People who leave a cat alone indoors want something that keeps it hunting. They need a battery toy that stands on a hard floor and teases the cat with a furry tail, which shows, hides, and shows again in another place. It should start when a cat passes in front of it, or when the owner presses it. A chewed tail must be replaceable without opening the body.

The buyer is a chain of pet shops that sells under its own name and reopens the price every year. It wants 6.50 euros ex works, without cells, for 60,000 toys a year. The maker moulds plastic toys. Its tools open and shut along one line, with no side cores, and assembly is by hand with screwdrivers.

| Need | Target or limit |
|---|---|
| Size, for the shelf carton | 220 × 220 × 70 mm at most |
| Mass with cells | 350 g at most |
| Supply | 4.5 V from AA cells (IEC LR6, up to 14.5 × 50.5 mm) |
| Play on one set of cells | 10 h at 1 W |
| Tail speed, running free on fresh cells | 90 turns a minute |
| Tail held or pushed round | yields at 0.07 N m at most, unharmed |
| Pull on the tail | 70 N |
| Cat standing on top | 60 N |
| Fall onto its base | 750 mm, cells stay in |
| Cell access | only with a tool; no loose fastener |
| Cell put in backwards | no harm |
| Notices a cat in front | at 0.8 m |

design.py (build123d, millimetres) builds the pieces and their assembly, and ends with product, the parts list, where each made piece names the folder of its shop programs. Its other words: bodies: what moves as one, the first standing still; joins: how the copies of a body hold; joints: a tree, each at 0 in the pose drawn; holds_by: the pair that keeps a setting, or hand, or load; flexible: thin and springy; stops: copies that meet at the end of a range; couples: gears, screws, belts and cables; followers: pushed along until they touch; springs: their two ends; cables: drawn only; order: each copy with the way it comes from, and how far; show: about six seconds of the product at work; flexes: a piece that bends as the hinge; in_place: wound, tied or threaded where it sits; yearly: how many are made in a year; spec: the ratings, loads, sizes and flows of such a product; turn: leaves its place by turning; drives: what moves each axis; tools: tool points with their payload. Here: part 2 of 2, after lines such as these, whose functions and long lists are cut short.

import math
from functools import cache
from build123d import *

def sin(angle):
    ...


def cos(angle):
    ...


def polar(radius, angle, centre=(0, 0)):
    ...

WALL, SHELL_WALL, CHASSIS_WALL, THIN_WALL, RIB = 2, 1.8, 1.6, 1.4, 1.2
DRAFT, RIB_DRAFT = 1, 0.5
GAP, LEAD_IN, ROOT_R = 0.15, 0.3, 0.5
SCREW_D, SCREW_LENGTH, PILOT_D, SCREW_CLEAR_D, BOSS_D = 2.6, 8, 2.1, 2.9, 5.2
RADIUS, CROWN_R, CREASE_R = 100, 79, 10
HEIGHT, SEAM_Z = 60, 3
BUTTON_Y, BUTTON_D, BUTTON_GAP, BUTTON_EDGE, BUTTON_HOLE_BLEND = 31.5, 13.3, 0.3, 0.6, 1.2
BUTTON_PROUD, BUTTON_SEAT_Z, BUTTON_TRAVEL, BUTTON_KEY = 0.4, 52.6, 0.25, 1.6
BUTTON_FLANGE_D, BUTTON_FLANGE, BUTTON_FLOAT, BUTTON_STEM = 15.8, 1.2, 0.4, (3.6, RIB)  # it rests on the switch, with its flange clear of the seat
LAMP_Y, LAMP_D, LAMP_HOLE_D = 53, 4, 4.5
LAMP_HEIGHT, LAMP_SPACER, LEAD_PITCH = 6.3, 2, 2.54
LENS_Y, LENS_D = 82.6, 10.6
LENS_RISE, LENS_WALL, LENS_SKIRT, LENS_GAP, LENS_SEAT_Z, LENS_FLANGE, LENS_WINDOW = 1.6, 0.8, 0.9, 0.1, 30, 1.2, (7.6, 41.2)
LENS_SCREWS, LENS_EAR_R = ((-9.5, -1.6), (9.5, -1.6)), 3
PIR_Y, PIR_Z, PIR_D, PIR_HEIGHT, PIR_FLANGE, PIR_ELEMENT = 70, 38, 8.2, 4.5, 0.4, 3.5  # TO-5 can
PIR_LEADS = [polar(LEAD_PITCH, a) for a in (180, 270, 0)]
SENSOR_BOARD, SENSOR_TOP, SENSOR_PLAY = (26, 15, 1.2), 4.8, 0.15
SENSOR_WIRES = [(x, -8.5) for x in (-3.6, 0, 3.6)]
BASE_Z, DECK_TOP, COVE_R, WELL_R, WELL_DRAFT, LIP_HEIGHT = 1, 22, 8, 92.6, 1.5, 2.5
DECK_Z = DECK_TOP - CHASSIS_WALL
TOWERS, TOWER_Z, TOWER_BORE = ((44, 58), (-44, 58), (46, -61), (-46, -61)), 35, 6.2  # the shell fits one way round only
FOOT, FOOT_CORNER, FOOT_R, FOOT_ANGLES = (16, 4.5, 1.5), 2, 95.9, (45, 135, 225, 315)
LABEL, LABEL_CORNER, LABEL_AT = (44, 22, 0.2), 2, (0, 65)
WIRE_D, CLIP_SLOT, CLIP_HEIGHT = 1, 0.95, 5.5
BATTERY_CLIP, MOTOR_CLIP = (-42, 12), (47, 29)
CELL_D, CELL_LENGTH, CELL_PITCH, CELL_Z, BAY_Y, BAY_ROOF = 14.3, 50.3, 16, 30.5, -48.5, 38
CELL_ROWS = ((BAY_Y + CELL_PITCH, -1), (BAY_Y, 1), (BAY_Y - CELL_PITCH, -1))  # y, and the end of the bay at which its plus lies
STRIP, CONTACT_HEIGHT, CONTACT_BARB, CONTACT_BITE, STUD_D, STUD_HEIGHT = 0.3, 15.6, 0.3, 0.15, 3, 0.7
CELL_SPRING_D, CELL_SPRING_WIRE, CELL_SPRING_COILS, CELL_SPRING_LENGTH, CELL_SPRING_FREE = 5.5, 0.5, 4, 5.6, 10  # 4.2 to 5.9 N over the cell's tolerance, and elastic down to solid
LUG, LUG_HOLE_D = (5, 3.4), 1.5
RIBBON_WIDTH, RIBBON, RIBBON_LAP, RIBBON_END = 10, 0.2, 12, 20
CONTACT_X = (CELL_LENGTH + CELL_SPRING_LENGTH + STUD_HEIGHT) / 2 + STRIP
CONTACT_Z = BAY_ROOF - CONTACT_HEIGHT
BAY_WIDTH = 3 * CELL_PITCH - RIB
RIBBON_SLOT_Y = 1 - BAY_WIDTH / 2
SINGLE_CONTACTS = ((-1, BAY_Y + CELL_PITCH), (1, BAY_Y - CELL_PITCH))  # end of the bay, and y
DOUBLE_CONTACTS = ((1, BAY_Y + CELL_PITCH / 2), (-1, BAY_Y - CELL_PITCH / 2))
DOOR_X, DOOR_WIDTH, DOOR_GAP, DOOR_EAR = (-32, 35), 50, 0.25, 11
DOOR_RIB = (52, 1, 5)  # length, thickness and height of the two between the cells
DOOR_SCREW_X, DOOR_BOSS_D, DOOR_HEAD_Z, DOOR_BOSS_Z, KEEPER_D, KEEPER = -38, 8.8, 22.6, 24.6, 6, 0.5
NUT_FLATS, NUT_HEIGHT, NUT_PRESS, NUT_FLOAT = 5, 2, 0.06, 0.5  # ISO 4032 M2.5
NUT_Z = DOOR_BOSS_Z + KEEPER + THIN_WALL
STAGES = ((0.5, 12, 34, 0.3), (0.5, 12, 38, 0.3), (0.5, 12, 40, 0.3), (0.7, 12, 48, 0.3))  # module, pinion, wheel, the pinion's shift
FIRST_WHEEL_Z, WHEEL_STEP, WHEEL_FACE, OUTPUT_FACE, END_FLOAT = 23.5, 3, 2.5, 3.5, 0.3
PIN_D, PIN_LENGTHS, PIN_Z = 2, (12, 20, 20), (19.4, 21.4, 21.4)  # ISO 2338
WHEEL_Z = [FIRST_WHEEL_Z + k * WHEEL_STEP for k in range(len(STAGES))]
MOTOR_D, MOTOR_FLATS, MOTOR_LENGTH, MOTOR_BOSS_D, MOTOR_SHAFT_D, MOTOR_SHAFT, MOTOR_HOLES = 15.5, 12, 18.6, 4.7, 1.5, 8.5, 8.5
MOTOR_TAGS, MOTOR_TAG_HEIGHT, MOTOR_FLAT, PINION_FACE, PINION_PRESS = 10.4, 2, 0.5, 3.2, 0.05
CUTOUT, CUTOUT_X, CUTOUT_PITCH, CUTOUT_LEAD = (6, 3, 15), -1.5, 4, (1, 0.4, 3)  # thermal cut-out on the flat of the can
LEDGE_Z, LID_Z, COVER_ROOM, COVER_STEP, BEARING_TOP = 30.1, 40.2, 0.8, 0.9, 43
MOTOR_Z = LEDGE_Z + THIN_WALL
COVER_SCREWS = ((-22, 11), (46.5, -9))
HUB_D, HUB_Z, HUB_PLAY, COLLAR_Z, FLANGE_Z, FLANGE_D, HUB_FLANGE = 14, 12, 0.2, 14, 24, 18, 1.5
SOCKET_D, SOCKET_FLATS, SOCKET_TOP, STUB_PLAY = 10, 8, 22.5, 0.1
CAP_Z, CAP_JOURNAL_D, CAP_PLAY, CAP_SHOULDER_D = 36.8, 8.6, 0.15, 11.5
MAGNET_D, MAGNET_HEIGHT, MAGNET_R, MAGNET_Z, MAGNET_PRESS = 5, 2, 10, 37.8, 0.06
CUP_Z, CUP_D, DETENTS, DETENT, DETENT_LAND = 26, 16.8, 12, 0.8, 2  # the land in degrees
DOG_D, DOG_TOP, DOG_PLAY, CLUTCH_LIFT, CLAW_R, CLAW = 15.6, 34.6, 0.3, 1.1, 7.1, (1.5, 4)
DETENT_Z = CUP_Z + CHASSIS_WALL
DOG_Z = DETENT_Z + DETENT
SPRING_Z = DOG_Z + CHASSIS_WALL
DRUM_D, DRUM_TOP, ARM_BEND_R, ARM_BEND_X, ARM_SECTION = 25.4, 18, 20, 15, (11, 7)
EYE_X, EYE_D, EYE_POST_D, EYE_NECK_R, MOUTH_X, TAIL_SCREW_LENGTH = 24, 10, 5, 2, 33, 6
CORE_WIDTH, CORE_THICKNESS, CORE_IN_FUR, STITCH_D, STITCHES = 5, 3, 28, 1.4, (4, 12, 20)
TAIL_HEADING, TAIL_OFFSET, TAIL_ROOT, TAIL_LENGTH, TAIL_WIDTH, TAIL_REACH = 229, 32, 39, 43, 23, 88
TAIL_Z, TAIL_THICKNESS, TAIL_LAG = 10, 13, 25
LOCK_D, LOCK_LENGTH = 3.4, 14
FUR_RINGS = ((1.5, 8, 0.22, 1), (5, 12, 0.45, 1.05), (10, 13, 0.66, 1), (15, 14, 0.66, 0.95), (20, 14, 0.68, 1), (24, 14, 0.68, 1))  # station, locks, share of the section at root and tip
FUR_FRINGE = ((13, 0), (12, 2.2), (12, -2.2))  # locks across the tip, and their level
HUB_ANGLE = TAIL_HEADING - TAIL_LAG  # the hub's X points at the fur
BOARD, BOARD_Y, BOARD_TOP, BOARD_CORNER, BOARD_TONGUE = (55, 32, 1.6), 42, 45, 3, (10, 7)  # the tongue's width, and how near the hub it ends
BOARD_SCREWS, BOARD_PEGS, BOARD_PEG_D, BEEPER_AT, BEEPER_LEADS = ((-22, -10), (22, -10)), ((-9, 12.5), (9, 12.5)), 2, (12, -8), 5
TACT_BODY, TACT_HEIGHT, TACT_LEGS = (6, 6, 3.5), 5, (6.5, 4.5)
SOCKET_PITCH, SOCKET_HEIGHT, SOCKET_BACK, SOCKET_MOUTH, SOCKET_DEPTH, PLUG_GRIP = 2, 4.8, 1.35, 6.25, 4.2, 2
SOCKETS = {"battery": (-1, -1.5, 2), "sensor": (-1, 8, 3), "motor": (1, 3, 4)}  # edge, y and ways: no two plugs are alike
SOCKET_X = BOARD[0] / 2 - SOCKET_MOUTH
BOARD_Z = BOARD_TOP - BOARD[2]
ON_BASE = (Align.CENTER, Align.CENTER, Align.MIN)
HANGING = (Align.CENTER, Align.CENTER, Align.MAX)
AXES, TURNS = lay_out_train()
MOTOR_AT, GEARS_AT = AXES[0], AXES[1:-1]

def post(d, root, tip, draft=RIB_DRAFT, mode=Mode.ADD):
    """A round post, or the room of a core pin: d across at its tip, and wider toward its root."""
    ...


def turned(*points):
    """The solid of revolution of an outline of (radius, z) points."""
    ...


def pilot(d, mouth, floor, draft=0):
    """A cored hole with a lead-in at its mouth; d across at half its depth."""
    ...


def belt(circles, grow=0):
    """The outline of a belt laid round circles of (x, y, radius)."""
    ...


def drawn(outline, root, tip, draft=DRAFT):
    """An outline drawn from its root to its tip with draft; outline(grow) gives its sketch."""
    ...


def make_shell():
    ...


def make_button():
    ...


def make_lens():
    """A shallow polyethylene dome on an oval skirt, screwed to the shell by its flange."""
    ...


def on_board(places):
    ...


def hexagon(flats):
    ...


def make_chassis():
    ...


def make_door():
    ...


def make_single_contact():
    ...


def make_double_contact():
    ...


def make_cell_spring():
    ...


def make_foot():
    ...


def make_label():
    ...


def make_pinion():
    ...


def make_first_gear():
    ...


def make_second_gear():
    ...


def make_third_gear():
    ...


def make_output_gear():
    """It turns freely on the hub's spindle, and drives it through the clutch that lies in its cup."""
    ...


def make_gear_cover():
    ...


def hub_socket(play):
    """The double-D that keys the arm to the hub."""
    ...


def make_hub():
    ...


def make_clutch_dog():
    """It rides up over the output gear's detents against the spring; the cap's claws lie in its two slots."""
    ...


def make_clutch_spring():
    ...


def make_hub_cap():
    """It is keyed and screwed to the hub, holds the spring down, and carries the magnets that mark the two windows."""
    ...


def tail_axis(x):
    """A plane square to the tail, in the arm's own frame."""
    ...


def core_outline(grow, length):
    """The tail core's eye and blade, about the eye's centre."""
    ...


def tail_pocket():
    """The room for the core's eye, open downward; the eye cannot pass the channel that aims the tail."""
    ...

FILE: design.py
def make_arm():  # a sickle, so that the tail trails
    outer, inner, web = DRUM_D / 2, DRUM_D / 2 - 1.7, WALL / 2
    wide, high = ARM_SECTION[0] / 2, ARM_SECTION[1] / 2
    eye_z, screw_z = TAIL_Z + CORE_THICKNESS / 2, TAIL_Z - CORE_THICKNESS / 2
    quarter = [(wide, 0), (wide - 0.03, web), (web + 0.05, web), (web, high)]
    upper = quarter + [(-x, z) for x, z in quarter[::-1]]
    head = [(EYE_X, -TAIL_OFFSET, EYE_D / 2 + WALL), *[(MOUTH_X - WALL, side * CORE_WIDTH / 2 - TAIL_OFFSET, WALL) for side in (-1, 1)]]
    with BuildPart() as arm:
        with BuildSketch(tail_axis(ARM_BEND_X)) as section:
            Polygon(*upper, *[(x, -z) for x, z in upper[-2:0:-1]], align=None)
        revolve(axis=Axis((ARM_BEND_X, ARM_BEND_R - TAIL_OFFSET, 0), (0, 0, -1)), revolution_arc=105)
        extrude(section.sketch, amount=EYE_X - ARM_BEND_X, dir=(1, 0, 0))
        for way in (1, -1):
            add(drawn(lambda grow: belt(head, grow), TAIL_Z, TAIL_Z + way * high))
        add(tail_pocket(), mode=Mode.SUBTRACT)
        with Locations((EYE_X, -TAIL_OFFSET)):
            post(EYE_POST_D - 0.05, eye_z, screw_z)
            post(BOSS_D, TAIL_Z + high, screw_z + TAIL_SCREW_LENGTH + 1.7)
            pilot(PILOT_D, screw_z, screw_z + TAIL_SCREW_LENGTH + 0.6, RIB_DRAFT)
        add(turned((0, TAIL_Z - high), (outer - 0.07, TAIL_Z - high), (outer, TAIL_Z), (outer - 0.14, DRUM_TOP), (0, DRUM_TOP)))
        post(2 * inner, DRUM_TOP, TAIL_Z + web, DRAFT, mode=Mode.SUBTRACT)  # its skirt keeps hair from the collar
        post(2 * inner, TAIL_Z - high, TAIL_Z - web, DRAFT, mode=Mode.SUBTRACT)
        add(drawn(hub_socket(STUB_PLAY), TAIL_Z + web, SOCKET_TOP, RIB_DRAFT), rotation=(0, 0, -TAIL_LAG))
        chamfer(arm.faces().sort_by(Axis.Z)[-1].edges(), LEAD_IN)
        post(BOSS_D, TAIL_Z - web, SOCKET_TOP - HUB_FLANGE, mode=Mode.SUBTRACT)
        Cylinder(SCREW_CLEAR_D / 2, SOCKET_TOP, align=ON_BASE, mode=Mode.SUBTRACT)
    return arm.part


def make_tail_core():
    """A soft blade with an eye for the arm's post, and holes through which the fur is bar-tacked; either face may be up."""
    with BuildPart() as core:
        with BuildSketch():
            add(core_outline(0, TAIL_ROOT + CORE_IN_FUR - EYE_X))
            Circle((EYE_POST_D + GAP) / 2, mode=Mode.SUBTRACT)
            with Locations(*[(TAIL_ROOT - EYE_X + x, 0) for x in STITCHES]):
                Circle(STITCH_D / 2, mode=Mode.SUBTRACT)
        extrude(amount=CORE_THICKNESS)
    return core.part


def make_fur_tail():
    """A flat brush of pile along Z, trimmed to its reach; the hairs are drawn as locks."""
    wide, thick = TAIL_WIDTH / 2, TAIL_THICKNESS / 2
    locks = []
    for row, (station, count, at_root, at_tip) in enumerate(FUR_RINGS):
        for k in range(count):
            angle = 360 * (k + row / 3) / count
            root = Vector(wide * at_root * cos(angle), 0.75 * thick * at_root * sin(angle), station)
            locks.append((root, Vector(wide * at_tip * cos(angle), thick * at_tip * sin(angle) * (1 - station / 120), station + LOCK_LENGTH - k % 3)))
    for row, (count, level) in enumerate(FUR_FRINGE):
        for k in range(count):
            across = (wide - 0.5) * (2 * k + 1 - count) / (FUR_FRINGE[0][0] - 1)
            end = min(TAIL_LENGTH, math.sqrt(TAIL_REACH**2 - (across - TAIL_OFFSET) ** 2) - TAIL_ROOT) - 0.5 * ((k + row) % 3)
            locks.append((Vector(0.75 * across, 0.8 * level, end - LOCK_LENGTH), Vector(across, level, end)))
    with BuildPart() as tail:
        for z, width, height in ((0.5, 8, 7), (9, 1.6 * wide, 1.4 * thick), (TAIL_LENGTH - 9, 1.7 * wide, 0.9 * thick)):
            with BuildSketch(Plane.XY.offset(z)):
                SlotOverall(width, height)
        loft(ruled=True)
        add([Solid.make_cone(LOCK_D / 2, 0.15, (tip - root).length, Plane(root, z_dir=tip - root)) for root, tip in locks])
        Box(CORE_WIDTH, CORE_THICKNESS, CORE_IN_FUR, align=ON_BASE, mode=Mode.SUBTRACT)
    return tail.part


# ---------------------------------------------------------------- boards


def socket_pins(ways):
    return [(0, (k - (ways - 1) / 2) * SOCKET_PITCH) for k in range(ways)]


def main_board_outline():
    """A tongue carries the Hall switch out over the hub cap's magnets."""
    x, y, tongue = BOARD[0] / 2, BOARD[1] / 2, BOARD_TONGUE[0] / 2
    right = [(tongue, BOARD_TONGUE[1] - BOARD_Y), (tongue, -y - BOARD_CORNER), (tongue + BOARD_CORNER, -y), (x, -y), (x, y - BOARD_CORNER), (x - BOARD_CORNER, y)]
    return right + [(-u, v) for u, v in right[::-1]]


def sensor_board_outline():
    x, bottom = SENSOR_BOARD[0] / 2, SENSOR_TOP - SENSOR_BOARD[1]
    return [(-x, bottom), (x, bottom), (x, SENSOR_TOP), (-x, SENSOR_TOP)]


def make_main_board():
    with BuildPart() as board:
        with BuildSketch():
            Polygon(*main_board_outline(), align=None)
            with Locations(*BOARD_SCREWS):
                Circle(1.5, mode=Mode.SUBTRACT)
            with Locations(*BOARD_PEGS):
                Circle(BOARD_PEG_D / 2 + 0.1, mode=Mode.SUBTRACT)
            with Locations((0, BUTTON_Y - BOARD_Y)), GridLocations(*TACT_LEGS, 2, 2):
                Circle(0.55, mode=Mode.SUBTRACT)
            with Locations((0, LAMP_Y - BOARD_Y)), GridLocations(LEAD_PITCH, 0, 2, 1):
                Circle(0.45, mode=Mode.SUBTRACT)
            with Locations(BEEPER_AT), GridLocations(BEEPER_LEADS, 0, 2, 1):
                Circle(0.5, mode=Mode.SUBTRACT)
            for edge, y, ways in SOCKETS.values():
                with Locations((edge * SOCKET_X, y)), Locations(*socket_pins(ways)):
                    Circle(0.375, mode=Mode.SUBTRACT)
        extrude(amount=BOARD[2])
    return board.part


def make_sensor_board():
    with BuildPart() as board:
        with BuildSketch():
            Polygon(*sensor_board_outline(), align=None)
            with Locations(*PIR_LEADS):
                Circle(0.35, mode=Mode.SUBTRACT)
            with Locations(*SENSOR_WIRES):
                Circle(0.3, mode=Mode.SUBTRACT)
        extrude(amount=SENSOR_BOARD[2])
    return board.part




def pan_screw(d, length, head_d, head_height, tip_d, tip_length):
    with BuildPart() as screw:
        add(turned((0, -length), (tip_d / 2, -length), (d / 2, tip_length - length), (d / 2, 0), (head_d / 2, 0), (head_d / 2, 0.55 * head_height), (0.33 * head_d, head_height), (0, head_height)))
        with Locations((0, 0, head_height)):
            for size in ((0.5 * head_d, 0.12 * head_d), (0.12 * head_d, 0.5 * head_d)):
                Box(*size, 0.55 * head_height, align=HANGING, mode=Mode.SUBTRACT)
    return screw.part


def make_tapping_screw():
    return pan_screw(SCREW_D, SCREW_LENGTH, 4.9, 2.16, 0.5, 2.1)


def make_motor_screw():
    return pan_screw(1.6, 3, 3.2, 1.3, 1.2, 0.2)


def make_door_screw():
    return pan_screw(2.5, 8, 5, 2.1, 1.9, 0.3)


def make_tail_screw():
    with BuildPart() as screw:
        add(pan_screw(SCREW_D, TAIL_SCREW_LENGTH, 4.9, 2.16, 0.5, 2.1))
        Cylinder(EYE_D / 2 - 1, 0.6, align=ON_BASE)
    return screw.part


def make_door_nut():
    corner = NUT_FLATS / 2 / cos(30)
    with BuildPart() as nut:
        extrude(hexagon(NUT_FLATS)(0), amount=NUT_HEIGHT)
        add(turned((1.25, 0), (NUT_FLATS / 2 - 0.01, 0), (corner + 0.01, 0.31), (corner + 0.01, NUT_HEIGHT - 0.31), (NUT_FLATS / 2 - 0.01, NUT_HEIGHT), (1.25, NUT_HEIGHT)), mode=Mode.INTERSECT)
    return nut.part


def make_magnet():
    r = MAGNET_D / 2
    return turned((0, 0), (r - 0.15, 0), (r, 0.2), (r, MAGNET_HEIGHT - 0.2), (r - 0.15, MAGNET_HEIGHT), (0, MAGNET_HEIGHT))


def make_ribbon():
    """It is glued on top of the bay and passes behind the cells; a pull on its free end lifts them out."""
    top, under, side, low = BAY_ROOF + THIN_WALL + RIBBON / 2, BAY_ROOF - RIBBON / 2, (BAY_WIDTH - RIBBON) / 2, CELL_Z - (CELL_D + RIBBON) / 2
    end = (CELL_PITCH + DOOR_RIB[1]) / 2 + 2 * RIBBON  # its end turns up beside the door's rib
    with BuildPart() as ribbon:
        with BuildSketch(Plane.YZ):
            with BuildLine():
                FilletPolyline((RIBBON_SLOT_Y + RIBBON_LAP, top), (RIBBON_SLOT_Y, top), (RIBBON_SLOT_Y, under), (side, under), (side, low), (end, low), (end, low + RIBBON_END - (side - end)), radius=0.5)
            trace(line_width=RIBBON)
        extrude(amount=RIBBON_WIDTH / 2, both=True)
    return ribbon.part


def make_keeper():  # the lip in its bore, which grips the door screw's thread, is left plain
    return turned((1.25, 0), (KEEPER_D / 2, 0), (KEEPER_D / 2, KEEPER), (1.25, KEEPER))


def make_pin(length):
    r = PIN_D / 2
    return turned((0, 0), (r - 0.2, 0), (r, 0.2), (r, length - 0.2), (r - 0.2, length), (0, length))


def make_cell():
    r, shoulder = CELL_D / 2, CELL_LENGTH - 1.2
    return turned((0, 0), (r - 0.4, 0), (r, 0.5), (r, shoulder - 0.5), (r - 0.4, shoulder), (2.55, shoulder), (2.55, CELL_LENGTH), (0, CELL_LENGTH))


def make_motor():
    """The can, with its front face on z = 0 and its shaft side down."""
    with BuildPart() as motor:
        with BuildSketch():
            Circle(MOTOR_D / 2)
            Rectangle(MOTOR_D + 1, MOTOR_FLATS, mode=Mode.INTERSECT)
        extrude(amount=MOTOR_LENGTH)
        Cylinder(MOTOR_BOSS_D / 2, 1.2, align=HANGING)
        with Locations((0, 0, MOTOR_LENGTH)):
            Cylinder(MOTOR_BOSS_D / 2, 1.2, align=ON_BASE)
            with GridLocations(MOTOR_TAGS, 0, 2, 1):
                Box(1.5, 0.3, MOTOR_TAG_HEIGHT, align=ON_BASE)
        with Locations((0, 0, -2)):
            Cylinder(MOTOR_SHAFT_D / 2 + 0.02, MOTOR_LENGTH + 2, align=ON_BASE, mode=Mode.SUBTRACT)
        with Locations((0, 0, 2.5)):
            Cylinder(4.8, MOTOR_LENGTH - 6, align=ON_BASE, mode=Mode.SUBTRACT)
        with GridLocations(MOTOR_HOLES, 0, 2, 1):
            Cylinder(0.8, 2.2, align=ON_BASE, mode=Mode.SUBTRACT)
    return motor.part


def make_thermal_cutout():
    """It lies on the can's flat, and is drawn in the motor's frame; one lead bends over to a tag, the other takes the wire."""
    width, thickness, length = CUTOUT_LEAD
    y, top = (MOTOR_FLATS + CUTOUT[1]) / 2, MOTOR_LENGTH + 1 - length
    with BuildPart() as cutout:
        with Locations((CUTOUT_X, y, top)):
            Box(*CUTOUT, align=HANGING)
            with GridLocations(CUTOUT_PITCH, 0, 2, 1):
                Box(*CUTOUT_LEAD, align=ON_BASE)
        with Locations((-MOTOR_TAGS / 2, 0.15, top + length)):
            Box(MOTOR_TAGS / 2 + CUTOUT_X - (CUTOUT_PITCH - width) / 2, y + thickness / 2 - 0.15, thickness, align=(Align.MIN, Align.MIN, Align.MAX))
    return cutout.part


def make_rotor():
    r, top = MOTOR_SHAFT_D / 2, MOTOR_LENGTH - 0.5
    with BuildPart() as rotor:
        add(turned((0, -MOTOR_SHAFT), (r - 0.15, -MOTOR_SHAFT), (r, 0.15 - MOTOR_SHAFT), (r, 2.6), (4.5, 2.6), (4.5, top - 3.1), (r, top - 3.1), (r, top), (0, top)))
        with Locations((MOTOR_FLAT, 0, -MOTOR_SHAFT)):
            Box(r, MOTOR_SHAFT_D, PINION_FACE + 1, align=(Align.MIN, Align.CENTER, Align.MIN), mode=Mode.SUBTRACT)
    return rotor.part


def make_tact_switch():
    with BuildPart() as switch:
        Box(*TACT_BODY, align=ON_BASE)
        with GridLocations(*TACT_LEGS, 2, 2):
            with Locations((0, 0, 1.5)):
                Cylinder(0.45, 5, align=HANGING)
        with Locations((0, 0, 1.5 - BUTTON_TRAVEL)):
            Cylinder(1.8, TACT_BODY[2], align=ON_BASE, mode=Mode.SUBTRACT)
    return switch.part


def make_switch_plunger():
    return turned((0, 1.5), (1.75, 1.5), (1.75, TACT_HEIGHT), (0, TACT_HEIGHT))


def make_lamp():
    r = LAMP_D / 2
    with BuildPart() as lamp:
        add(turned((0, 0), (r + 0.4, 0), (r + 0.4, 1), (r, 1), (r, LAMP_HEIGHT - r), (0, LAMP_HEIGHT - r)))
        with Locations((0, 0, LAMP_HEIGHT - r)):
            Sphere(r)
        with GridLocations(LEAD_PITCH, 0, 2, 1):
            Cylinder(0.35, LAMP_SPACER + BOARD[2] + 1, align=HANGING)
    return lamp.part


def make_lamp_spacer():
    with BuildPart() as spacer:
        Cylinder(2.4, LAMP_SPACER, align=ON_BASE)
        with GridLocations(LEAD_PITCH, 0, 2, 1):
            Cylinder(0.45, LAMP_SPACER, align=ON_BASE, mode=Mode.SUBTRACT)
    return spacer.part


def make_motion_sensor():
    r = PIR_D / 2
    with BuildPart() as sensor:
        add(turned((0, 0), (r + 0.5, 0), (r + 0.5, PIR_FLANGE), (r, PIR_FLANGE), (r, PIR_HEIGHT - 0.3), (r - 0.3, PIR_HEIGHT), (0, PIR_HEIGHT)))
        with Locations((0, 0, PIR_HEIGHT)):
            Box(4, 3, 0.2, align=HANGING, mode=Mode.SUBTRACT)
        with Locations(*PIR_LEADS):
            Cylinder(0.25, SENSOR_BOARD[2] + 1, align=HANGING)
    return sensor.part


def make_socket(ways):
    """A side-entry JST PH header, hanging from z = 0 with its mouth toward +X, and the slot that keys its plug."""
    length = (ways - 1) * SOCKET_PITCH + 3.9
    behind_mouth = (Align.MAX, Align.CENTER, Align.CENTER)
    with BuildPart() as socket:
        with Locations((SOCKET_MOUTH, 0, -SOCKET_HEIGHT / 2)):
            Box(SOCKET_BACK + SOCKET_MOUTH, length, SOCKET_HEIGHT, align=behind_mouth)
            Box(SOCKET_DEPTH, length - 1, 3.5, align=behind_mouth, mode=Mode.SUBTRACT)
            with Locations((0, 0, -2)):
                Box(SOCKET_DEPTH, 1.2, 2, align=behind_mouth, mode=Mode.SUBTRACT)
        with Locations(*socket_pins(ways)):
            Cylinder(0.3, BOARD[2] + 1.2, align=ON_BASE)
    return socket.part


def make_plug(ways):
    length = (ways - 1) * SOCKET_PITCH + 3.9
    behind_mouth = (Align.MAX, Align.CENTER, Align.CENTER)
    with BuildPart() as plug:
        with Locations((SOCKET_MOUTH, 0, -SOCKET_HEIGHT / 2)):
            Box(SOCKET_DEPTH, length - 0.96, 3.54, align=behind_mouth)
            Box(PLUG_GRIP, length, 4.5, align=(Align.MIN, Align.CENTER, Align.CENTER))
            with Locations((0, 0, -1.7)):
                Box(SOCKET_DEPTH, 1, 1, align=behind_mouth)
    return plug.part


# ---------------------------------------------------------------- assembly

ARM_PLACE = Rot(0, 0, TAIL_HEADING)
HUB_PLACE = Rot(0, 0, HUB_ANGLE)
EYE_PLACE = ARM_PLACE * Pos(EYE_X, -TAIL_OFFSET, TAIL_Z - CORE_THICKNESS / 2)
SENSOR_PLACE = Plane((0, PIR_Y - SENSOR_BOARD[2], PIR_Z), x_dir=(-1, 0, 0), z_dir=(0, 1, 0)).location
MOTOR_PLACE = Pos(*MOTOR_AT, MOTOR_Z)
UPSIDE_DOWN = Rot(180, 0, 0)


def on_tail(x):
    return ARM_PLACE * tail_axis(x).location


def in_slot(end, y):
    return Plane((end * CONTACT_X, y, CONTACT_Z), x_dir=(0, 0, 1), z_dir=(-end, 0, 0)).location


def on_spring_seat(y, plus):
    """The face of the plate at a cell's minus end, looking along the cell."""
    return Pos(-plus * (CONTACT_X - STRIP), y, CELL_Z) * Rot(0, 90 * plus, 0)


def on_shaft(k, z):
    return Location((*AXES[k], z), TURNS[k])


def under_board(name):
    edge, y, _ = SOCKETS[name]
    return Location((edge * SOCKET_X, BOARD_Y + y, BOARD_Z), 90 - 90 * edge)


if __name__ == "__main__":
    screw, long_pin, cell, foot = make_tapping_screw(), make_pin(PIN_LENGTHS[1]), make_cell(), make_foot()
    single_contact, double_contact, motor_screw = make_single_contact(), make_double_contact(), make_motor_screw()
    cell_spring, magnet = make_cell_spring(), make_magnet()
    assembly = Compound(children=[
        Location() * make_chassis(),  # Chassis-1
        Location() * make_shell(),  # Shell-1
        Pos(0, BUTTON_Y) * make_button(),  # Button-1
        Pos(0, LENS_Y) * make_lens(),  # Lens-1
        *[Pos(x, LENS_Y + y, LENS_SEAT_Z - LENS_FLANGE) * UPSIDE_DOWN * screw for x, y in LENS_SCREWS],  # Lens screw
        *[Pos(x, y, TOWER_Z - WALL) * UPSIDE_DOWN * screw for x, y in TOWERS],  # Shell screw
        *[in_slot(end, y) * single_contact for end, y in SINGLE_CONTACTS],  # Single contact
        *[in_slot(end, y) * double_contact for end, y in DOUBLE_CONTACTS],  # Double contact
        *[on_spring_seat(y, plus) * cell_spring for y, plus in CELL_ROWS],  # Cell spring
        *[on_spring_seat(y, plus) * Pos(0, 0, CELL_SPRING_LENGTH) * cell for y, plus in CELL_ROWS],  # Cell
        Pos(0, BAY_Y) * make_ribbon(),  # Pull ribbon-1
        Pos(0, BAY_Y) * make_door(),  # Battery door-1
        Pos(DOOR_SCREW_X, BAY_Y, DOOR_HEAD_Z) * UPSIDE_DOWN * make_door_screw(),  # Door screw-1
        Pos(DOOR_SCREW_X, BAY_Y, DOOR_BOSS_Z) * make_keeper(),  # Retaining washer-1
        Pos(DOOR_SCREW_X, BAY_Y, NUT_Z) * make_door_nut(),  # Door nut-1
        *[Location(polar(FOOT_R, a), a + 90) * foot for a in FOOT_ANGLES],  # Foot
        Pos(*LABEL_AT, DECK_Z + 0.1) * make_label(),  # Label-1
        Pos(*GEARS_AT[0], PIN_Z[0]) * make_pin(PIN_LENGTHS[0]),  # Short gear pin-1
        *[Pos(*at, z) * long_pin for at, z in zip(GEARS_AT[1:], PIN_Z[1:])],  # Gear pin
        MOTOR_PLACE * make_motor(),  # Motor-1
        MOTOR_PLACE * make_thermal_cutout(),  # Thermal cutout-1
        on_shaft(0, MOTOR_Z) * make_rotor(),  # Motor rotor-1
        *[Pos(MOTOR_AT[0] + side * MOTOR_HOLES / 2, MOTOR_AT[1], LEDGE_Z) * UPSIDE_DOWN * motor_screw for side in (-1, 1)],  # Motor screw
        on_shaft(0, MOTOR_Z - MOTOR_SHAFT) * make_pinion(),  # Pinion-1
        on_shaft(1, WHEEL_Z[0]) * make_first_gear(),  # First gear-1
        on_shaft(2, WHEEL_Z[1]) * make_second_gear(),  # Second gear-1
        on_shaft(3, WHEEL_Z[2]) * make_third_gear(),  # Third gear-1
        on_shaft(4, 0) * make_output_gear(),  # Output gear-1
        Location() * make_gear_cover(),  # Gear cover-1
        *[Pos(*at, MOTOR_Z) * screw for at in COVER_SCREWS],  # Cover screw
        HUB_PLACE * make_hub(),  # Hub-1
        HUB_PLACE * make_clutch_dog(),  # Clutch dog-1
        Pos(0, 0, SPRING_Z) * make_clutch_spring(),  # Clutch spring-1
        HUB_PLACE * make_hub_cap(),  # Hub cap-1
        *[HUB_PLACE * Pos(0, side * MAGNET_R, MAGNET_Z) * magnet for side in (-1, 1)],  # Magnet
        Pos(0, 0, LID_Z - END_FLOAT) * screw,  # Hub screw-1
        ARM_PLACE * make_arm(),  # Arm-1
        Pos(0, 0, SOCKET_TOP - HUB_FLANGE) * UPSIDE_DOWN * screw,  # Arm screw-1
        EYE_PLACE * make_tail_core(),  # Tail core-1
        EYE_PLACE * UPSIDE_DOWN * make_tail_screw(),  # Tail screw-1
        on_tail(TAIL_ROOT) * make_fur_tail(),  # Fur tail-1
        Pos(0, BOARD_Y, BOARD_Z) * make_main_board(),  # Main board-1
        *[Pos(*at, BOARD_TOP) * screw for at in on_board(BOARD_SCREWS)],  # Board screw
        Pos(0, BUTTON_Y, BOARD_TOP) * make_tact_switch(),  # Tact switch-1
        Pos(0, BUTTON_Y, BOARD_TOP) * make_switch_plunger(),  # Tact switch plunger-1
        Pos(0, LAMP_Y, BOARD_TOP) * make_lamp_spacer(),  # Lamp spacer-1
        Pos(0, LAMP_Y, BOARD_TOP + LAMP_SPACER) * make_lamp(),  # Lamp-1
        under_board("battery") * make_socket(2),  # Battery socket-1
        under_board("battery") * make_plug(2),  # Battery plug-1
        under_board("motor") * make_socket(4),  # Motor socket-1
        under_board("motor") * make_plug(4),  # Motor plug-1
        under_board("sensor") * make_socket(3),  # Sensor socket-1
        under_board("sensor") * make_plug(3),  # Sensor plug-1
        SENSOR_PLACE * make_sensor_board(),  # Sensor board-1
        SENSOR_PLACE * Pos(0, 0, SENSOR_BOARD[2]) * make_motion_sensor(),  # Motion sensor-1
    ])


# ---------------------------------------------------------------- product

UP, DOWN = [0, 0, 1], [0, 0, -1]
WHITE = "#f2f4f3 plastic"
TAPPING_SCREW = {"bought": "TAPPING 2.6x8", "finish": "zinc steel"}
MOTOR = "brushed DC motor 030, 4.5 V, 14400 rpm, 0.08 A idle, 0.8 A stall, D shaft, with 100 nF across its tags"
TACT_SWITCH = "tact switch 6 x 6 x 5, 12 V 50 mA, 1.6 N"
SHAFTS = ("rotor", "first gear", "second gear", "third gear", "sweep")
WHEELS = ("Pinion-1", "First gear-1", "Second gear-1", "Third gear-1", "Output gear-1")
PINS = ("Short gear pin-1", "Gear pin-1", "Gear pin-2")
CONTACTS = ("Single contact-1", "Single contact-2", "Double contact-1", "Double contact-2")
TAIL_WAY = [*polar(1, TAIL_HEADING), 0]
SPRUNG_CONTACTS = ("Double contact-1", "Double contact-2", "Single contact-2")  # at the minus end of each row
LEFT_WINDOW = 180 - HUB_ANGLE


def copies(name, count):
    return [f"{name}-{k + 1}" for k in range(count)]


def moulded(folder, material, finish):
    return {"folder": folder, "material": material, "finish": finish}


def wire(colour, *stations):
    return {"d": WIRE_D, "finish": f"{colour} plastic", "through": [["frame", list(at), list(way)] for at, way in stations]}


def in_clip(clip, layer):
    return (*clip, DECK_TOP + (layer + 0.7) * (WIRE_D + 0.2)), (0, 1, 0)


def into_plug(name, pin):
    edge, y, ways = SOCKETS[name]
    return (edge * (SOCKET_X + SOCKET_MOUTH + PLUG_GRIP), BOARD_Y + y + socket_pins(ways)[pin][1], BOARD_Z - SOCKET_HEIGHT / 2), (-edge, 0, 0)


def lug(k):
    end, y = SINGLE_CONTACTS[k]
    return end * (CONTACT_X - STRIP), y, BAY_ROOF + LUG[0] - LUG[1] / 2


def motor_tag(side):
    return MOTOR_AT[0] + side * MOTOR_TAGS / 2, MOTOR_AT[1] + 0.15, MOTOR_Z + MOTOR_LENGTH + 1


def cutout_end():
    return tuple((MOTOR_PLACE * Pos(CUTOUT_X + CUTOUT_PITCH / 2, (MOTOR_FLATS + CUTOUT[1] + CUTOUT_LEAD[1]) / 2, MOTOR_LENGTH)).position)


product = {
    "name": "Hide-and-seek tail toy for cats",
    "yearly": 60000,
    "pieces": {
        "Shell": moulded("shell", "ABS", WHITE),
        "Chassis": moulded("chassis", "ABS", WHITE),
        "Button": moulded("button", "ABS", WHITE),
        "Lens": moulded("lens", "HDPE", "#a4acab plastic"),
        "Battery door": moulded("door", "ABS", WHITE),
        "Gear cover": moulded("gear_cover", "ABS", WHITE),
        "Pinion": moulded("pinion", "acetal (POM)", "white plastic"),
        "First gear": moulded("first_gear", "PA6", "#e3d9b8 plastic"),
        "Second gear": moulded("second_gear", "acetal (POM)", "white plastic"),
        "Third gear": moulded("third_gear", "PA6", "#e3d9b8 plastic"),
        "Output gear": moulded("output_gear", "acetal (POM)", "white plastic"),
        "Clutch dog": moulded("clutch_dog", "PA6", "#e3d9b8 plastic"),
        "Hub": moulded("hub", "acetal (POM)", "white plastic"),
        "Hub cap": moulded("hub_cap", "PA6", "#e3d9b8 plastic"),
        "Arm": moulded("arm", "PA6", "#c9cccb plastic"),
        "Tail core": moulded("tail_core", "TPU", "dark grey plastic"),
        "Clutch spring": {"folder": "clutch_spring", "material": "stainless steel 304", "finish": "stainless steel"},
        "Cell spring": {"folder": "cell_spring", "material": "spring steel", "finish": "nickel"},
        "Single contact": {"folder": "single_contact", "material": "steel DC01", "finish": "nickel"},
        "Double contact": {"folder": "double_contact", "material": "steel DC01", "finish": "nickel"},
        "Foot": {"folder": "foot", "material": "rubber", "finish": "dark grey rubber"},
        "Label": {"folder": "label", "material": "PET", "finish": "#d5d8d8 plastic"},
        "Main board": {"folder": "main_board", "material": "FR4", "finish": "green"},
        "Sensor board": {"folder": "sensor_board", "material": "FR4", "finish": "green"},
        "Fur tail": {"bought": "faux fur tail, acrylic pile, 43 x 23", "material": "fabric", "finish": "#2b2c31 fabric", "grams": 2},  # a sewn sleeve, pale at its root and black at its tip
        "Motor": {"bought": MOTOR, "material": "steel", "finish": "zinc steel", "grams": 8,
                  "threads": [{"male": False, "d": 1.6, "pitch": 0.35, "from": [side * MOTOR_HOLES / 2, 0, 0], "to": [side * MOTOR_HOLES / 2, 0, 2.2]} for side in (-1, 1)]},
        "Motor rotor": {"bought": MOTOR, "material": "steel", "finish": "steel", "grams": 3},
        "Thermal cutout": {"bought": "bimetal thermal cut-out 15 x 6 x 3, insulated case, opens at 70 C, 1 A at 12 V DC", "material": "PA6", "finish": "black plastic", "grams": 1},

        "Magnet": {"bought": f"MAGNET {MAGNET_D}x{MAGNET_HEIGHT}"},  # N35, either pole up: 18 mT at the Hall switch, which needs 7 at most
        "Pull ribbon": {"bought": "polyester ribbon 10 x 0.2, 95 long", "material": "fabric", "finish": "#c0281e fabric", "grams": 0.1, "flexible": True},
        "Tact switch": {"bought": TACT_SWITCH, "material": "PA6", "finish": "black plastic", "grams": 0.25},
        "Tact switch plunger": {"bought": TACT_SWITCH, "material": "PA6", "finish": "black plastic", "grams": 0.05},
        "Lamp": {"bought": "red LED 4 mm, diffused, 2 V 20 mA", "material": "epoxy", "finish": "#d8101c plastic", "grams": 0.2},
        "Lamp spacer": {"bought": "nylon LED spacer 4.8 x 2", "material": "PA6", "finish": "black plastic", "grams": 0.05},
        "Motion sensor": {"bought": "PIR motion sensor AM312, TO-5, 3 V 15 uA", "material": "steel", "finish": "nickel", "grams": 0.8},
        **{f"{name.title()} socket": {"bought": f"JST PH header S{ways}B-PH-K, {ways} way, 2 A", "material": "PA6", "finish": "#ece6d2 plastic", "grams": 0.05 * ways + 0.05} for name, (_, _, ways) in SOCKETS.items()},
        **{f"{name.title()} plug": {"bought": f"JST PH plug PHR-{ways}, {ways} way, 2 A", "material": "PA6", "finish": "white plastic", "grams": 0.05 * ways} for name, (_, _, ways) in SOCKETS.items()},
        "Cell": {"bought": "CELL AA", "grams": 23},
        "Short gear pin": {"bought": f"ISO2338 {PIN_D}x{PIN_LENGTHS[0]}"},
        "Gear pin": {"bought": f"ISO2338 {PIN_D}x{PIN_LENGTHS[1]}"},
        "Shell screw": TAPPING_SCREW,
        "Cover screw": TAPPING_SCREW,
        "Board screw": TAPPING_SCREW,
        "Lens screw": TAPPING_SCREW,
        "Hub screw": TAPPING_SCREW,
        "Arm screw": TAPPING_SCREW,
        "Tail screw": {"bought": "washer-head screw for plastics 2.6 x 6, head 8", "material": "steel", "finish": "zinc steel", "grams": 0.6,
                       "threads": [{"male": True, "d": SCREW_D, "pitch": -1.17, "from": [0, 0, 0], "to": [0, 0, -TAIL_SCREW_LENGTH]}]},
        "Motor screw": {"bought": "ISO7045 M1.6x3"},  # with a nylon locking patch
        "Door screw": {"bought": "ISO7045 M2.5x8"},
        "Door nut": {"bought": "ISO4032 M2.5"},
        "Retaining washer": {"bought": "polyamide retaining washer for captive screws M2.5", "material": "PA6", "finish": "white plastic", "grams": 0.02},
    },
    "bodies": {
        "frame": ["Chassis-1", "Shell-1"],
        "output gear": ["Output gear-1"],
        "arm": ["Hub-1", "Hub cap-1", "Magnet-1", "Magnet-2", "Hub screw-1", "Arm-1", "Arm screw-1", "Tail core-1", "Tail screw-1"],
        "dog": ["Clutch dog-1"],
        "tail": ["Fur tail-1"],
        "rotor": ["Motor rotor-1", "Pinion-1"],
        **{name: [wheel] for name, wheel in zip(SHAFTS[1:-1], WHEELS[1:-1])},
        "button": ["Button-1"],
        "plunger": ["Tact switch plunger-1"],
    },
    "joins": [
        *[[copy, "Chassis-1", "press"] for copy in CONTACTS],  # their barbs bite into the slots
        *[[spring, plate, "solder"] for spring, plate in zip(copies("Cell spring", 3), SPRUNG_CONTACTS)],
        *[[copy, "Chassis-1", "press"] for copy in (*PINS, "Door nut-1")],
        *[[copy, "Chassis-1", "glue"] for copy in (*copies("Foot", 4), "Label-1", "Pull ribbon-1")],  # self-adhesive
        ["Pinion-1", "Motor rotor-1", "press"],  # the shaft's flat carries the torque
        ["Thermal cutout-1", "Motor-1", "glue"],  # and one lead is soldered to the motor's tag
        *[[copy, "Hub cap-1", "press"] for copy in copies("Magnet", 2)],  # the gear cover's roof shuts them in
        ["Fur tail-1", "Tail core-1", "sew"],  # bar-tacked through the core's three holes
        *[[copy, "Main board-1", "solder"] for copy in ("Tact switch-1", "Lamp-1", *[f"{name.title()} socket-1" for name in SOCKETS])],
        ["Motion sensor-1", "Sensor board-1", "solder"],
        ["Sensor board-1", "Chassis-1", "snap"],
        *[[f"{name.title()} plug-1", f"{name.title()} socket-1", "press"] for name in SOCKETS],  # held by their contacts and a friction lock
    ],
    "joints": [
        {"name": "sweep", "type": "hinge", "on": "frame", "moves": "output gear", "at": [0, 0, CUP_Z], "axis": UP},
        {"name": "clutch", "type": "hinge", "on": "output gear", "moves": "arm", "at": [0, 0, DETENT_Z], "axis": UP, "holds_by": ["Clutch dog-1", "Output gear-1"]},  # it slips on without end, with a click each 30 degrees
        {"name": "dog", "type": "slide", "on": "arm", "moves": "dog", "at": [0, 0, DOG_Z], "axis": UP, "range": [0, CLUTCH_LIFT]},
        {"name": "tail flex", "type": "hinge", "on": "arm", "moves": "tail", "at": list(on_tail(TAIL_ROOT).position), "axis": UP, "range": [-45, 45], "flexes": "Tail core-1"},  # the core bends along its length and in every direction
        *[{"name": name, "type": "hinge", "on": "frame", "moves": name, "at": [*at, z], "axis": UP} for name, at, z in zip(SHAFTS[:-1], AXES, (MOTOR_Z, *WHEEL_Z))],
        {"name": "button", "type": "slide", "on": "frame", "moves": "button", "at": [0, BUTTON_Y, BUTTON_SEAT_Z], "axis": UP, "range": [-BUTTON_TRAVEL, BUTTON_FLOAT], "holds_by": ["Tact switch plunger-1", "Button-1"]},
        {"name": "plunger", "type": "slide", "on": "frame", "moves": "plunger", "at": [0, BUTTON_Y, BOARD_TOP + TACT_HEIGHT], "axis": UP, "range": [-BUTTON_TRAVEL, 0]},
    ],
    "stops": [
        {"joint": "button", "at": BUTTON_FLOAT, "between": ["Button-1", "Shell-1"]},
        {"joint": "dog", "at": CLUTCH_LIFT, "between": ["Clutch dog-1", "Hub cap-1"]},
    ],
    "couples": [{"follows": SHAFTS[k], "drive": SHAFTS[k + 1], "ratio": -wheel / pinion, "between": [WHEELS[k], WHEELS[k + 1]]} for k, (_, pinion, wheel, _) in reversed(list(enumerate(STAGES)))],
    "followers": [
        {"joint": "plunger", "between": ["Tact switch plunger-1", "Button-1"], "toward": 1},
        {"joint": "dog", "between": ["Clutch dog-1", "Output gear-1"], "toward": -1},
    ],
    "springs": [{"copy": "Clutch spring-1", "from": ["dog", [0, 0, SPRING_Z]], "to": ["arm", [0, 0, CAP_Z]]}],
    "drives": [{"joint": "sweep", "by": ["Motor-1", "Motor rotor-1"], "rated": 0.035, "peak": 0.14, "speed": 540, "brake": False}],  # at 4.5 V on the motor; cells, fuses and bridge leave 0.11 at stall
    "tools": [{"on": "Fur tail-1", "at": list(on_tail(TAIL_ROOT + TAIL_LENGTH).position), "payload_kg": 0.003}],  # the only payload is the tail itself
    # Supply: three AA cells, 4.5 V, 0.9 A at most; through J1 (2 ways), a 1.1 A resettable fuse and a transistor against reversed cells to the 4.5 V rail.
    # Controller rail: the same through 10 ohms and 10 uF. Sensor rail: 3 V, under 1 mA, from the regulator on the sensor board.
    # Motor, 0.24 A rated and 0.8 A at stall: a bridge of four 4 A transistors, each gate on its own pin and held off by a resistor, fed through a resettable fuse that holds 0.25 A and trips at 0.5; their body diodes take the motor's kick; socket J2 (4 ways, the outer two used), orange and blue wires. A bimetal cut-out on the can, between its tag and the orange wire, opens at 70 C without the program.
    # Position: a Hall switch on the main board, over the magnets in the hub cap. They turn with the arm, behind the clutch, so a pulse means that the tail is in a window, and a held tail gives none.
    # Motion sensor: a transistor on its board pulls an input of the ATtiny404 low; socket J3 (3 ways), red, white and black wires.
    # Button, lamp and beeper sit on the main board; the button, the timer or a missing Hall pulse turns the bridge off, by the controller's program, which is no part of this design.
    # All wires are 28 AWG (1.4 A) and soldered at the end that has no plug; the plugs bear 2 A. No wire crosses a joint or goes to the shell.
    "cables": [
        wire("red", (lug(0), (-1, 0, 0)), ((-39, -20, 36), (-0.3, 1, -0.5)), in_clip(BATTERY_CLIP, 0), ((-40.5, 31, 33), (0.2, 1, 1)), into_plug("battery", 0)),
        wire("black", (lug(1), (-1, 0, 0)), ((0, -46, 41), (-1, 0.9, 0)), ((-20, -26, 41.5), (-1, 1, 0)), ((-37, -7, 33), (-0.5, 1, -0.6)), in_clip(BATTERY_CLIP, 1), ((-42.5, 32, 34.5), (0.2, 1, 1)), into_plug("battery", 1)),
        *[wire(colour, (motor_tag(side) if side > 0 else cutout_end(), (0, 1, 0)), ((43 + 2 * side, 10, 44), (0.4, 1, -1)), ((MOTOR_CLIP[0], 21.5, 27 + side * 0.7), (0, 1, -1)), in_clip(MOTOR_CLIP, 1 if side > 0 else 0), ((44, 41 + 2 * side, 32), (-0.5, 0.5, 1)), into_plug("motor", pin)) for colour, side, pin in (("orange", -1, 0), ("blue", 1, 3))],
        *[wire(colour, (tuple((SENSOR_PLACE * Pos(*pad)).position), (0, -1, 0)), ((-14, 60.5 + 1.3 * k, 31), (-1, 0, 0.1)), ((-30, 60.5 + 1.3 * k, 34), (-1, -0.3, 0.4)), ((-35 - 1.2 * k, 56 - k, 38.5), (0, -1, 0.5)), into_plug("sensor", 2 - k)) for k, (colour, pad) in enumerate(zip(("black", "white", "red"), SENSOR_WIRES))],
    ],
    "order": [
        {"group": "spindle", "steps": [  # the hub stands on a double-D peg, which takes its screw's torque
            {"put": ["Hub-1"]},
            *[{"put": [copy], "from": UP, "travel": 20} for copy in ("Output gear-1", "Clutch dog-1", "Clutch spring-1", "Hub cap-1", "Hub screw-1")],  # the clutch is greased
            {"put": copies("Magnet", 2), "from": UP, "travel": 10}]},
        {"group": "drive", "steps": [
            {"put": ["Gear cover-1"]},
            {"put": ["Motor-1", "Motor rotor-1"], "from": UP, "travel": 25},
            {"put": ["Thermal cutout-1"], "from": UP, "travel": 20},
            {"put": copies("Motor screw", 2), "from": DOWN, "travel": 15},
            {"put": ["Pinion-1"], "from": DOWN, "travel": 10}]},
        {"group": "control", "steps": [
            {"put": ["Main board-1"]},
            {"put": ["Tact switch-1", "Tact switch plunger-1"], "from": UP, "travel": 10},
            {"put": ["Lamp spacer-1"], "from": UP, "travel": 10},
            {"put": ["Lamp-1"], "from": UP, "travel": 10},
            {"put": [f"{name.title()} socket-1" for name in SOCKETS], "from": DOWN, "travel": 10}]},
        {"group": "sensor", "steps": [{"put": ["Sensor board-1"]}, {"put": ["Motion sensor-1"], "from": [0, 1, 0], "travel": 10}]},
        *[{"group": f"minus {k + 1}", "steps": [{"put": [plate]}, {"put": [f"Cell spring-{k + 1}"], "from": [CELL_ROWS[k][1], 0, 0], "travel": 10}]} for k, plate in enumerate(SPRUNG_CONTACTS)],
        {"group": "works", "steps": [
            {"put": ["Chassis-1"]},
            *[{"put": [part], "from": DOWN, "travel": 45} for part in ("Single contact-1", "@minus 1", "@minus 2", "@minus 3")],
            {"put": ["Pull ribbon-1"], "in_place": "threaded"},
            {"put": [*PINS, "Door nut-1"], "from": UP, "travel": 25},
            *[{"put": [wheel], "from": UP, "travel": 25} for wheel in WHEELS[1:-1]],  # hub, pins and teeth are greased
            {"put": ["@spindle"], "from": UP, "travel": 35},
            {"put": ["@drive"], "from": UP, "travel": 30},
            {"put": copies("Cover screw", 2), "from": UP, "travel": 35},
            {"put": ["@sensor"], "from": UP, "travel": 25},
            {"put": ["@control"], "from": UP, "travel": 25},
            {"put": copies("Board screw", 2), "from": UP, "travel": 20},
            *[{"put": [f"{name.title()} plug-1"], "from": [edge, 0, 0], "travel": 8} for name, (edge, _, _) in SOCKETS.items()],
            {"put": copies("Cell", 3), "from": DOWN, "travel": 40},
            {"put": ["Retaining washer-1"], "from": DOWN, "travel": 30},  # the screw picks it up, and from then on stays on the door
            {"put": ["Battery door-1"], "turn": {"at": [DOOR_X[1], BAY_Y, DECK_Z], "axis": [0, 1, 0], "angle": -12}, "path": [[-2.4, 0, -0.4], [0, 0, -30]]},
            {"put": ["Door screw-1"], "from": DOWN, "travel": 30}]},
        {"group": "lure", "steps": [{"put": ["Tail core-1"]}, {"put": ["Fur tail-1"], "from": TAIL_WAY, "travel": 35}]},
        {"group": "wand", "steps": [{"put": ["Arm-1"]}, {"put": ["@lure"], "from": DOWN, "travel": 15}, {"put": ["Tail screw-1"], "from": DOWN, "travel": 15}]},
        {"put": ["Shell-1"]},  # it lies on its crown in a padded nest, and all the rest drops into it
        {"put": ["Button-1", "Lens-1"], "from": DOWN, "travel": 60},
        {"put": copies("Lens screw", 2), "from": DOWN, "travel": 40},
        {"put": ["@works"], "from": DOWN, "travel": 60},
        {"put": copies("Shell screw", 4), "from": DOWN, "travel": 45},
        {"put": [*copies("Foot", 4), "Label-1"], "from": DOWN, "travel": 25},
        {"put": ["@wand"], "from": DOWN, "travel": 25},
        {"put": ["Arm screw-1"], "from": DOWN, "travel": 30},  # the arm is keyed to the hub, and is held against the screw's torque
    ],
    "show": [
        {"move": {"button": -BUTTON_TRAVEL}, "seconds": 0.3},
        {"move": {"button": 0}, "light": True, "seconds": 0.3},
        {"move": {"sweep": LEFT_WINDOW - 15, "tail flex": 10}, "seconds": 0.5},
        {"move": {"sweep": LEFT_WINDOW + 10, "tail flex": -25}, "seconds": 0.4},
        {"move": {"sweep": LEFT_WINDOW - 90, "tail flex": 10}, "seconds": 0.8},
        {"move": {"sweep": LEFT_WINDOW - 195, "tail flex": 0}, "seconds": 0.9},
        {"move": {"sweep": LEFT_WINDOW - 165, "tail flex": -30}, "seconds": 0.4},
        {"move": {"sweep": LEFT_WINDOW - 195, "tail flex": 15}, "seconds": 0.4},
        {"move": {"sweep": -360, "tail flex": 0}, "seconds": 1.2},
        {"move": {"clutch": 90}, "seconds": 0.8},
    ],
    "spec": {
        "size": [2 * RADIUS, 2 * RADIUS, HEIGHT],
        "grams": 300,
        "volts": 4.5,
        "watts": 1,
        "run_hours": 10,
        "loads": [
            {"on": "Shell-1", "newtons": 60, "way": DOWN, "at": [0, 0, HEIGHT]},  # a cat standing on the crown
            {"on": "Arm-1", "newtons": 70, "way": [*Vector(EYE_PLACE.position.X, EYE_PLACE.position.Y).normalized()], "at": list(EYE_PLACE.position)},  # it tugs at the tail, and the clutch lets the arm swing into line
            {"joint": "sweep", "newton_metres": 0.07},  # the clutch's slip
        ],
    },
}
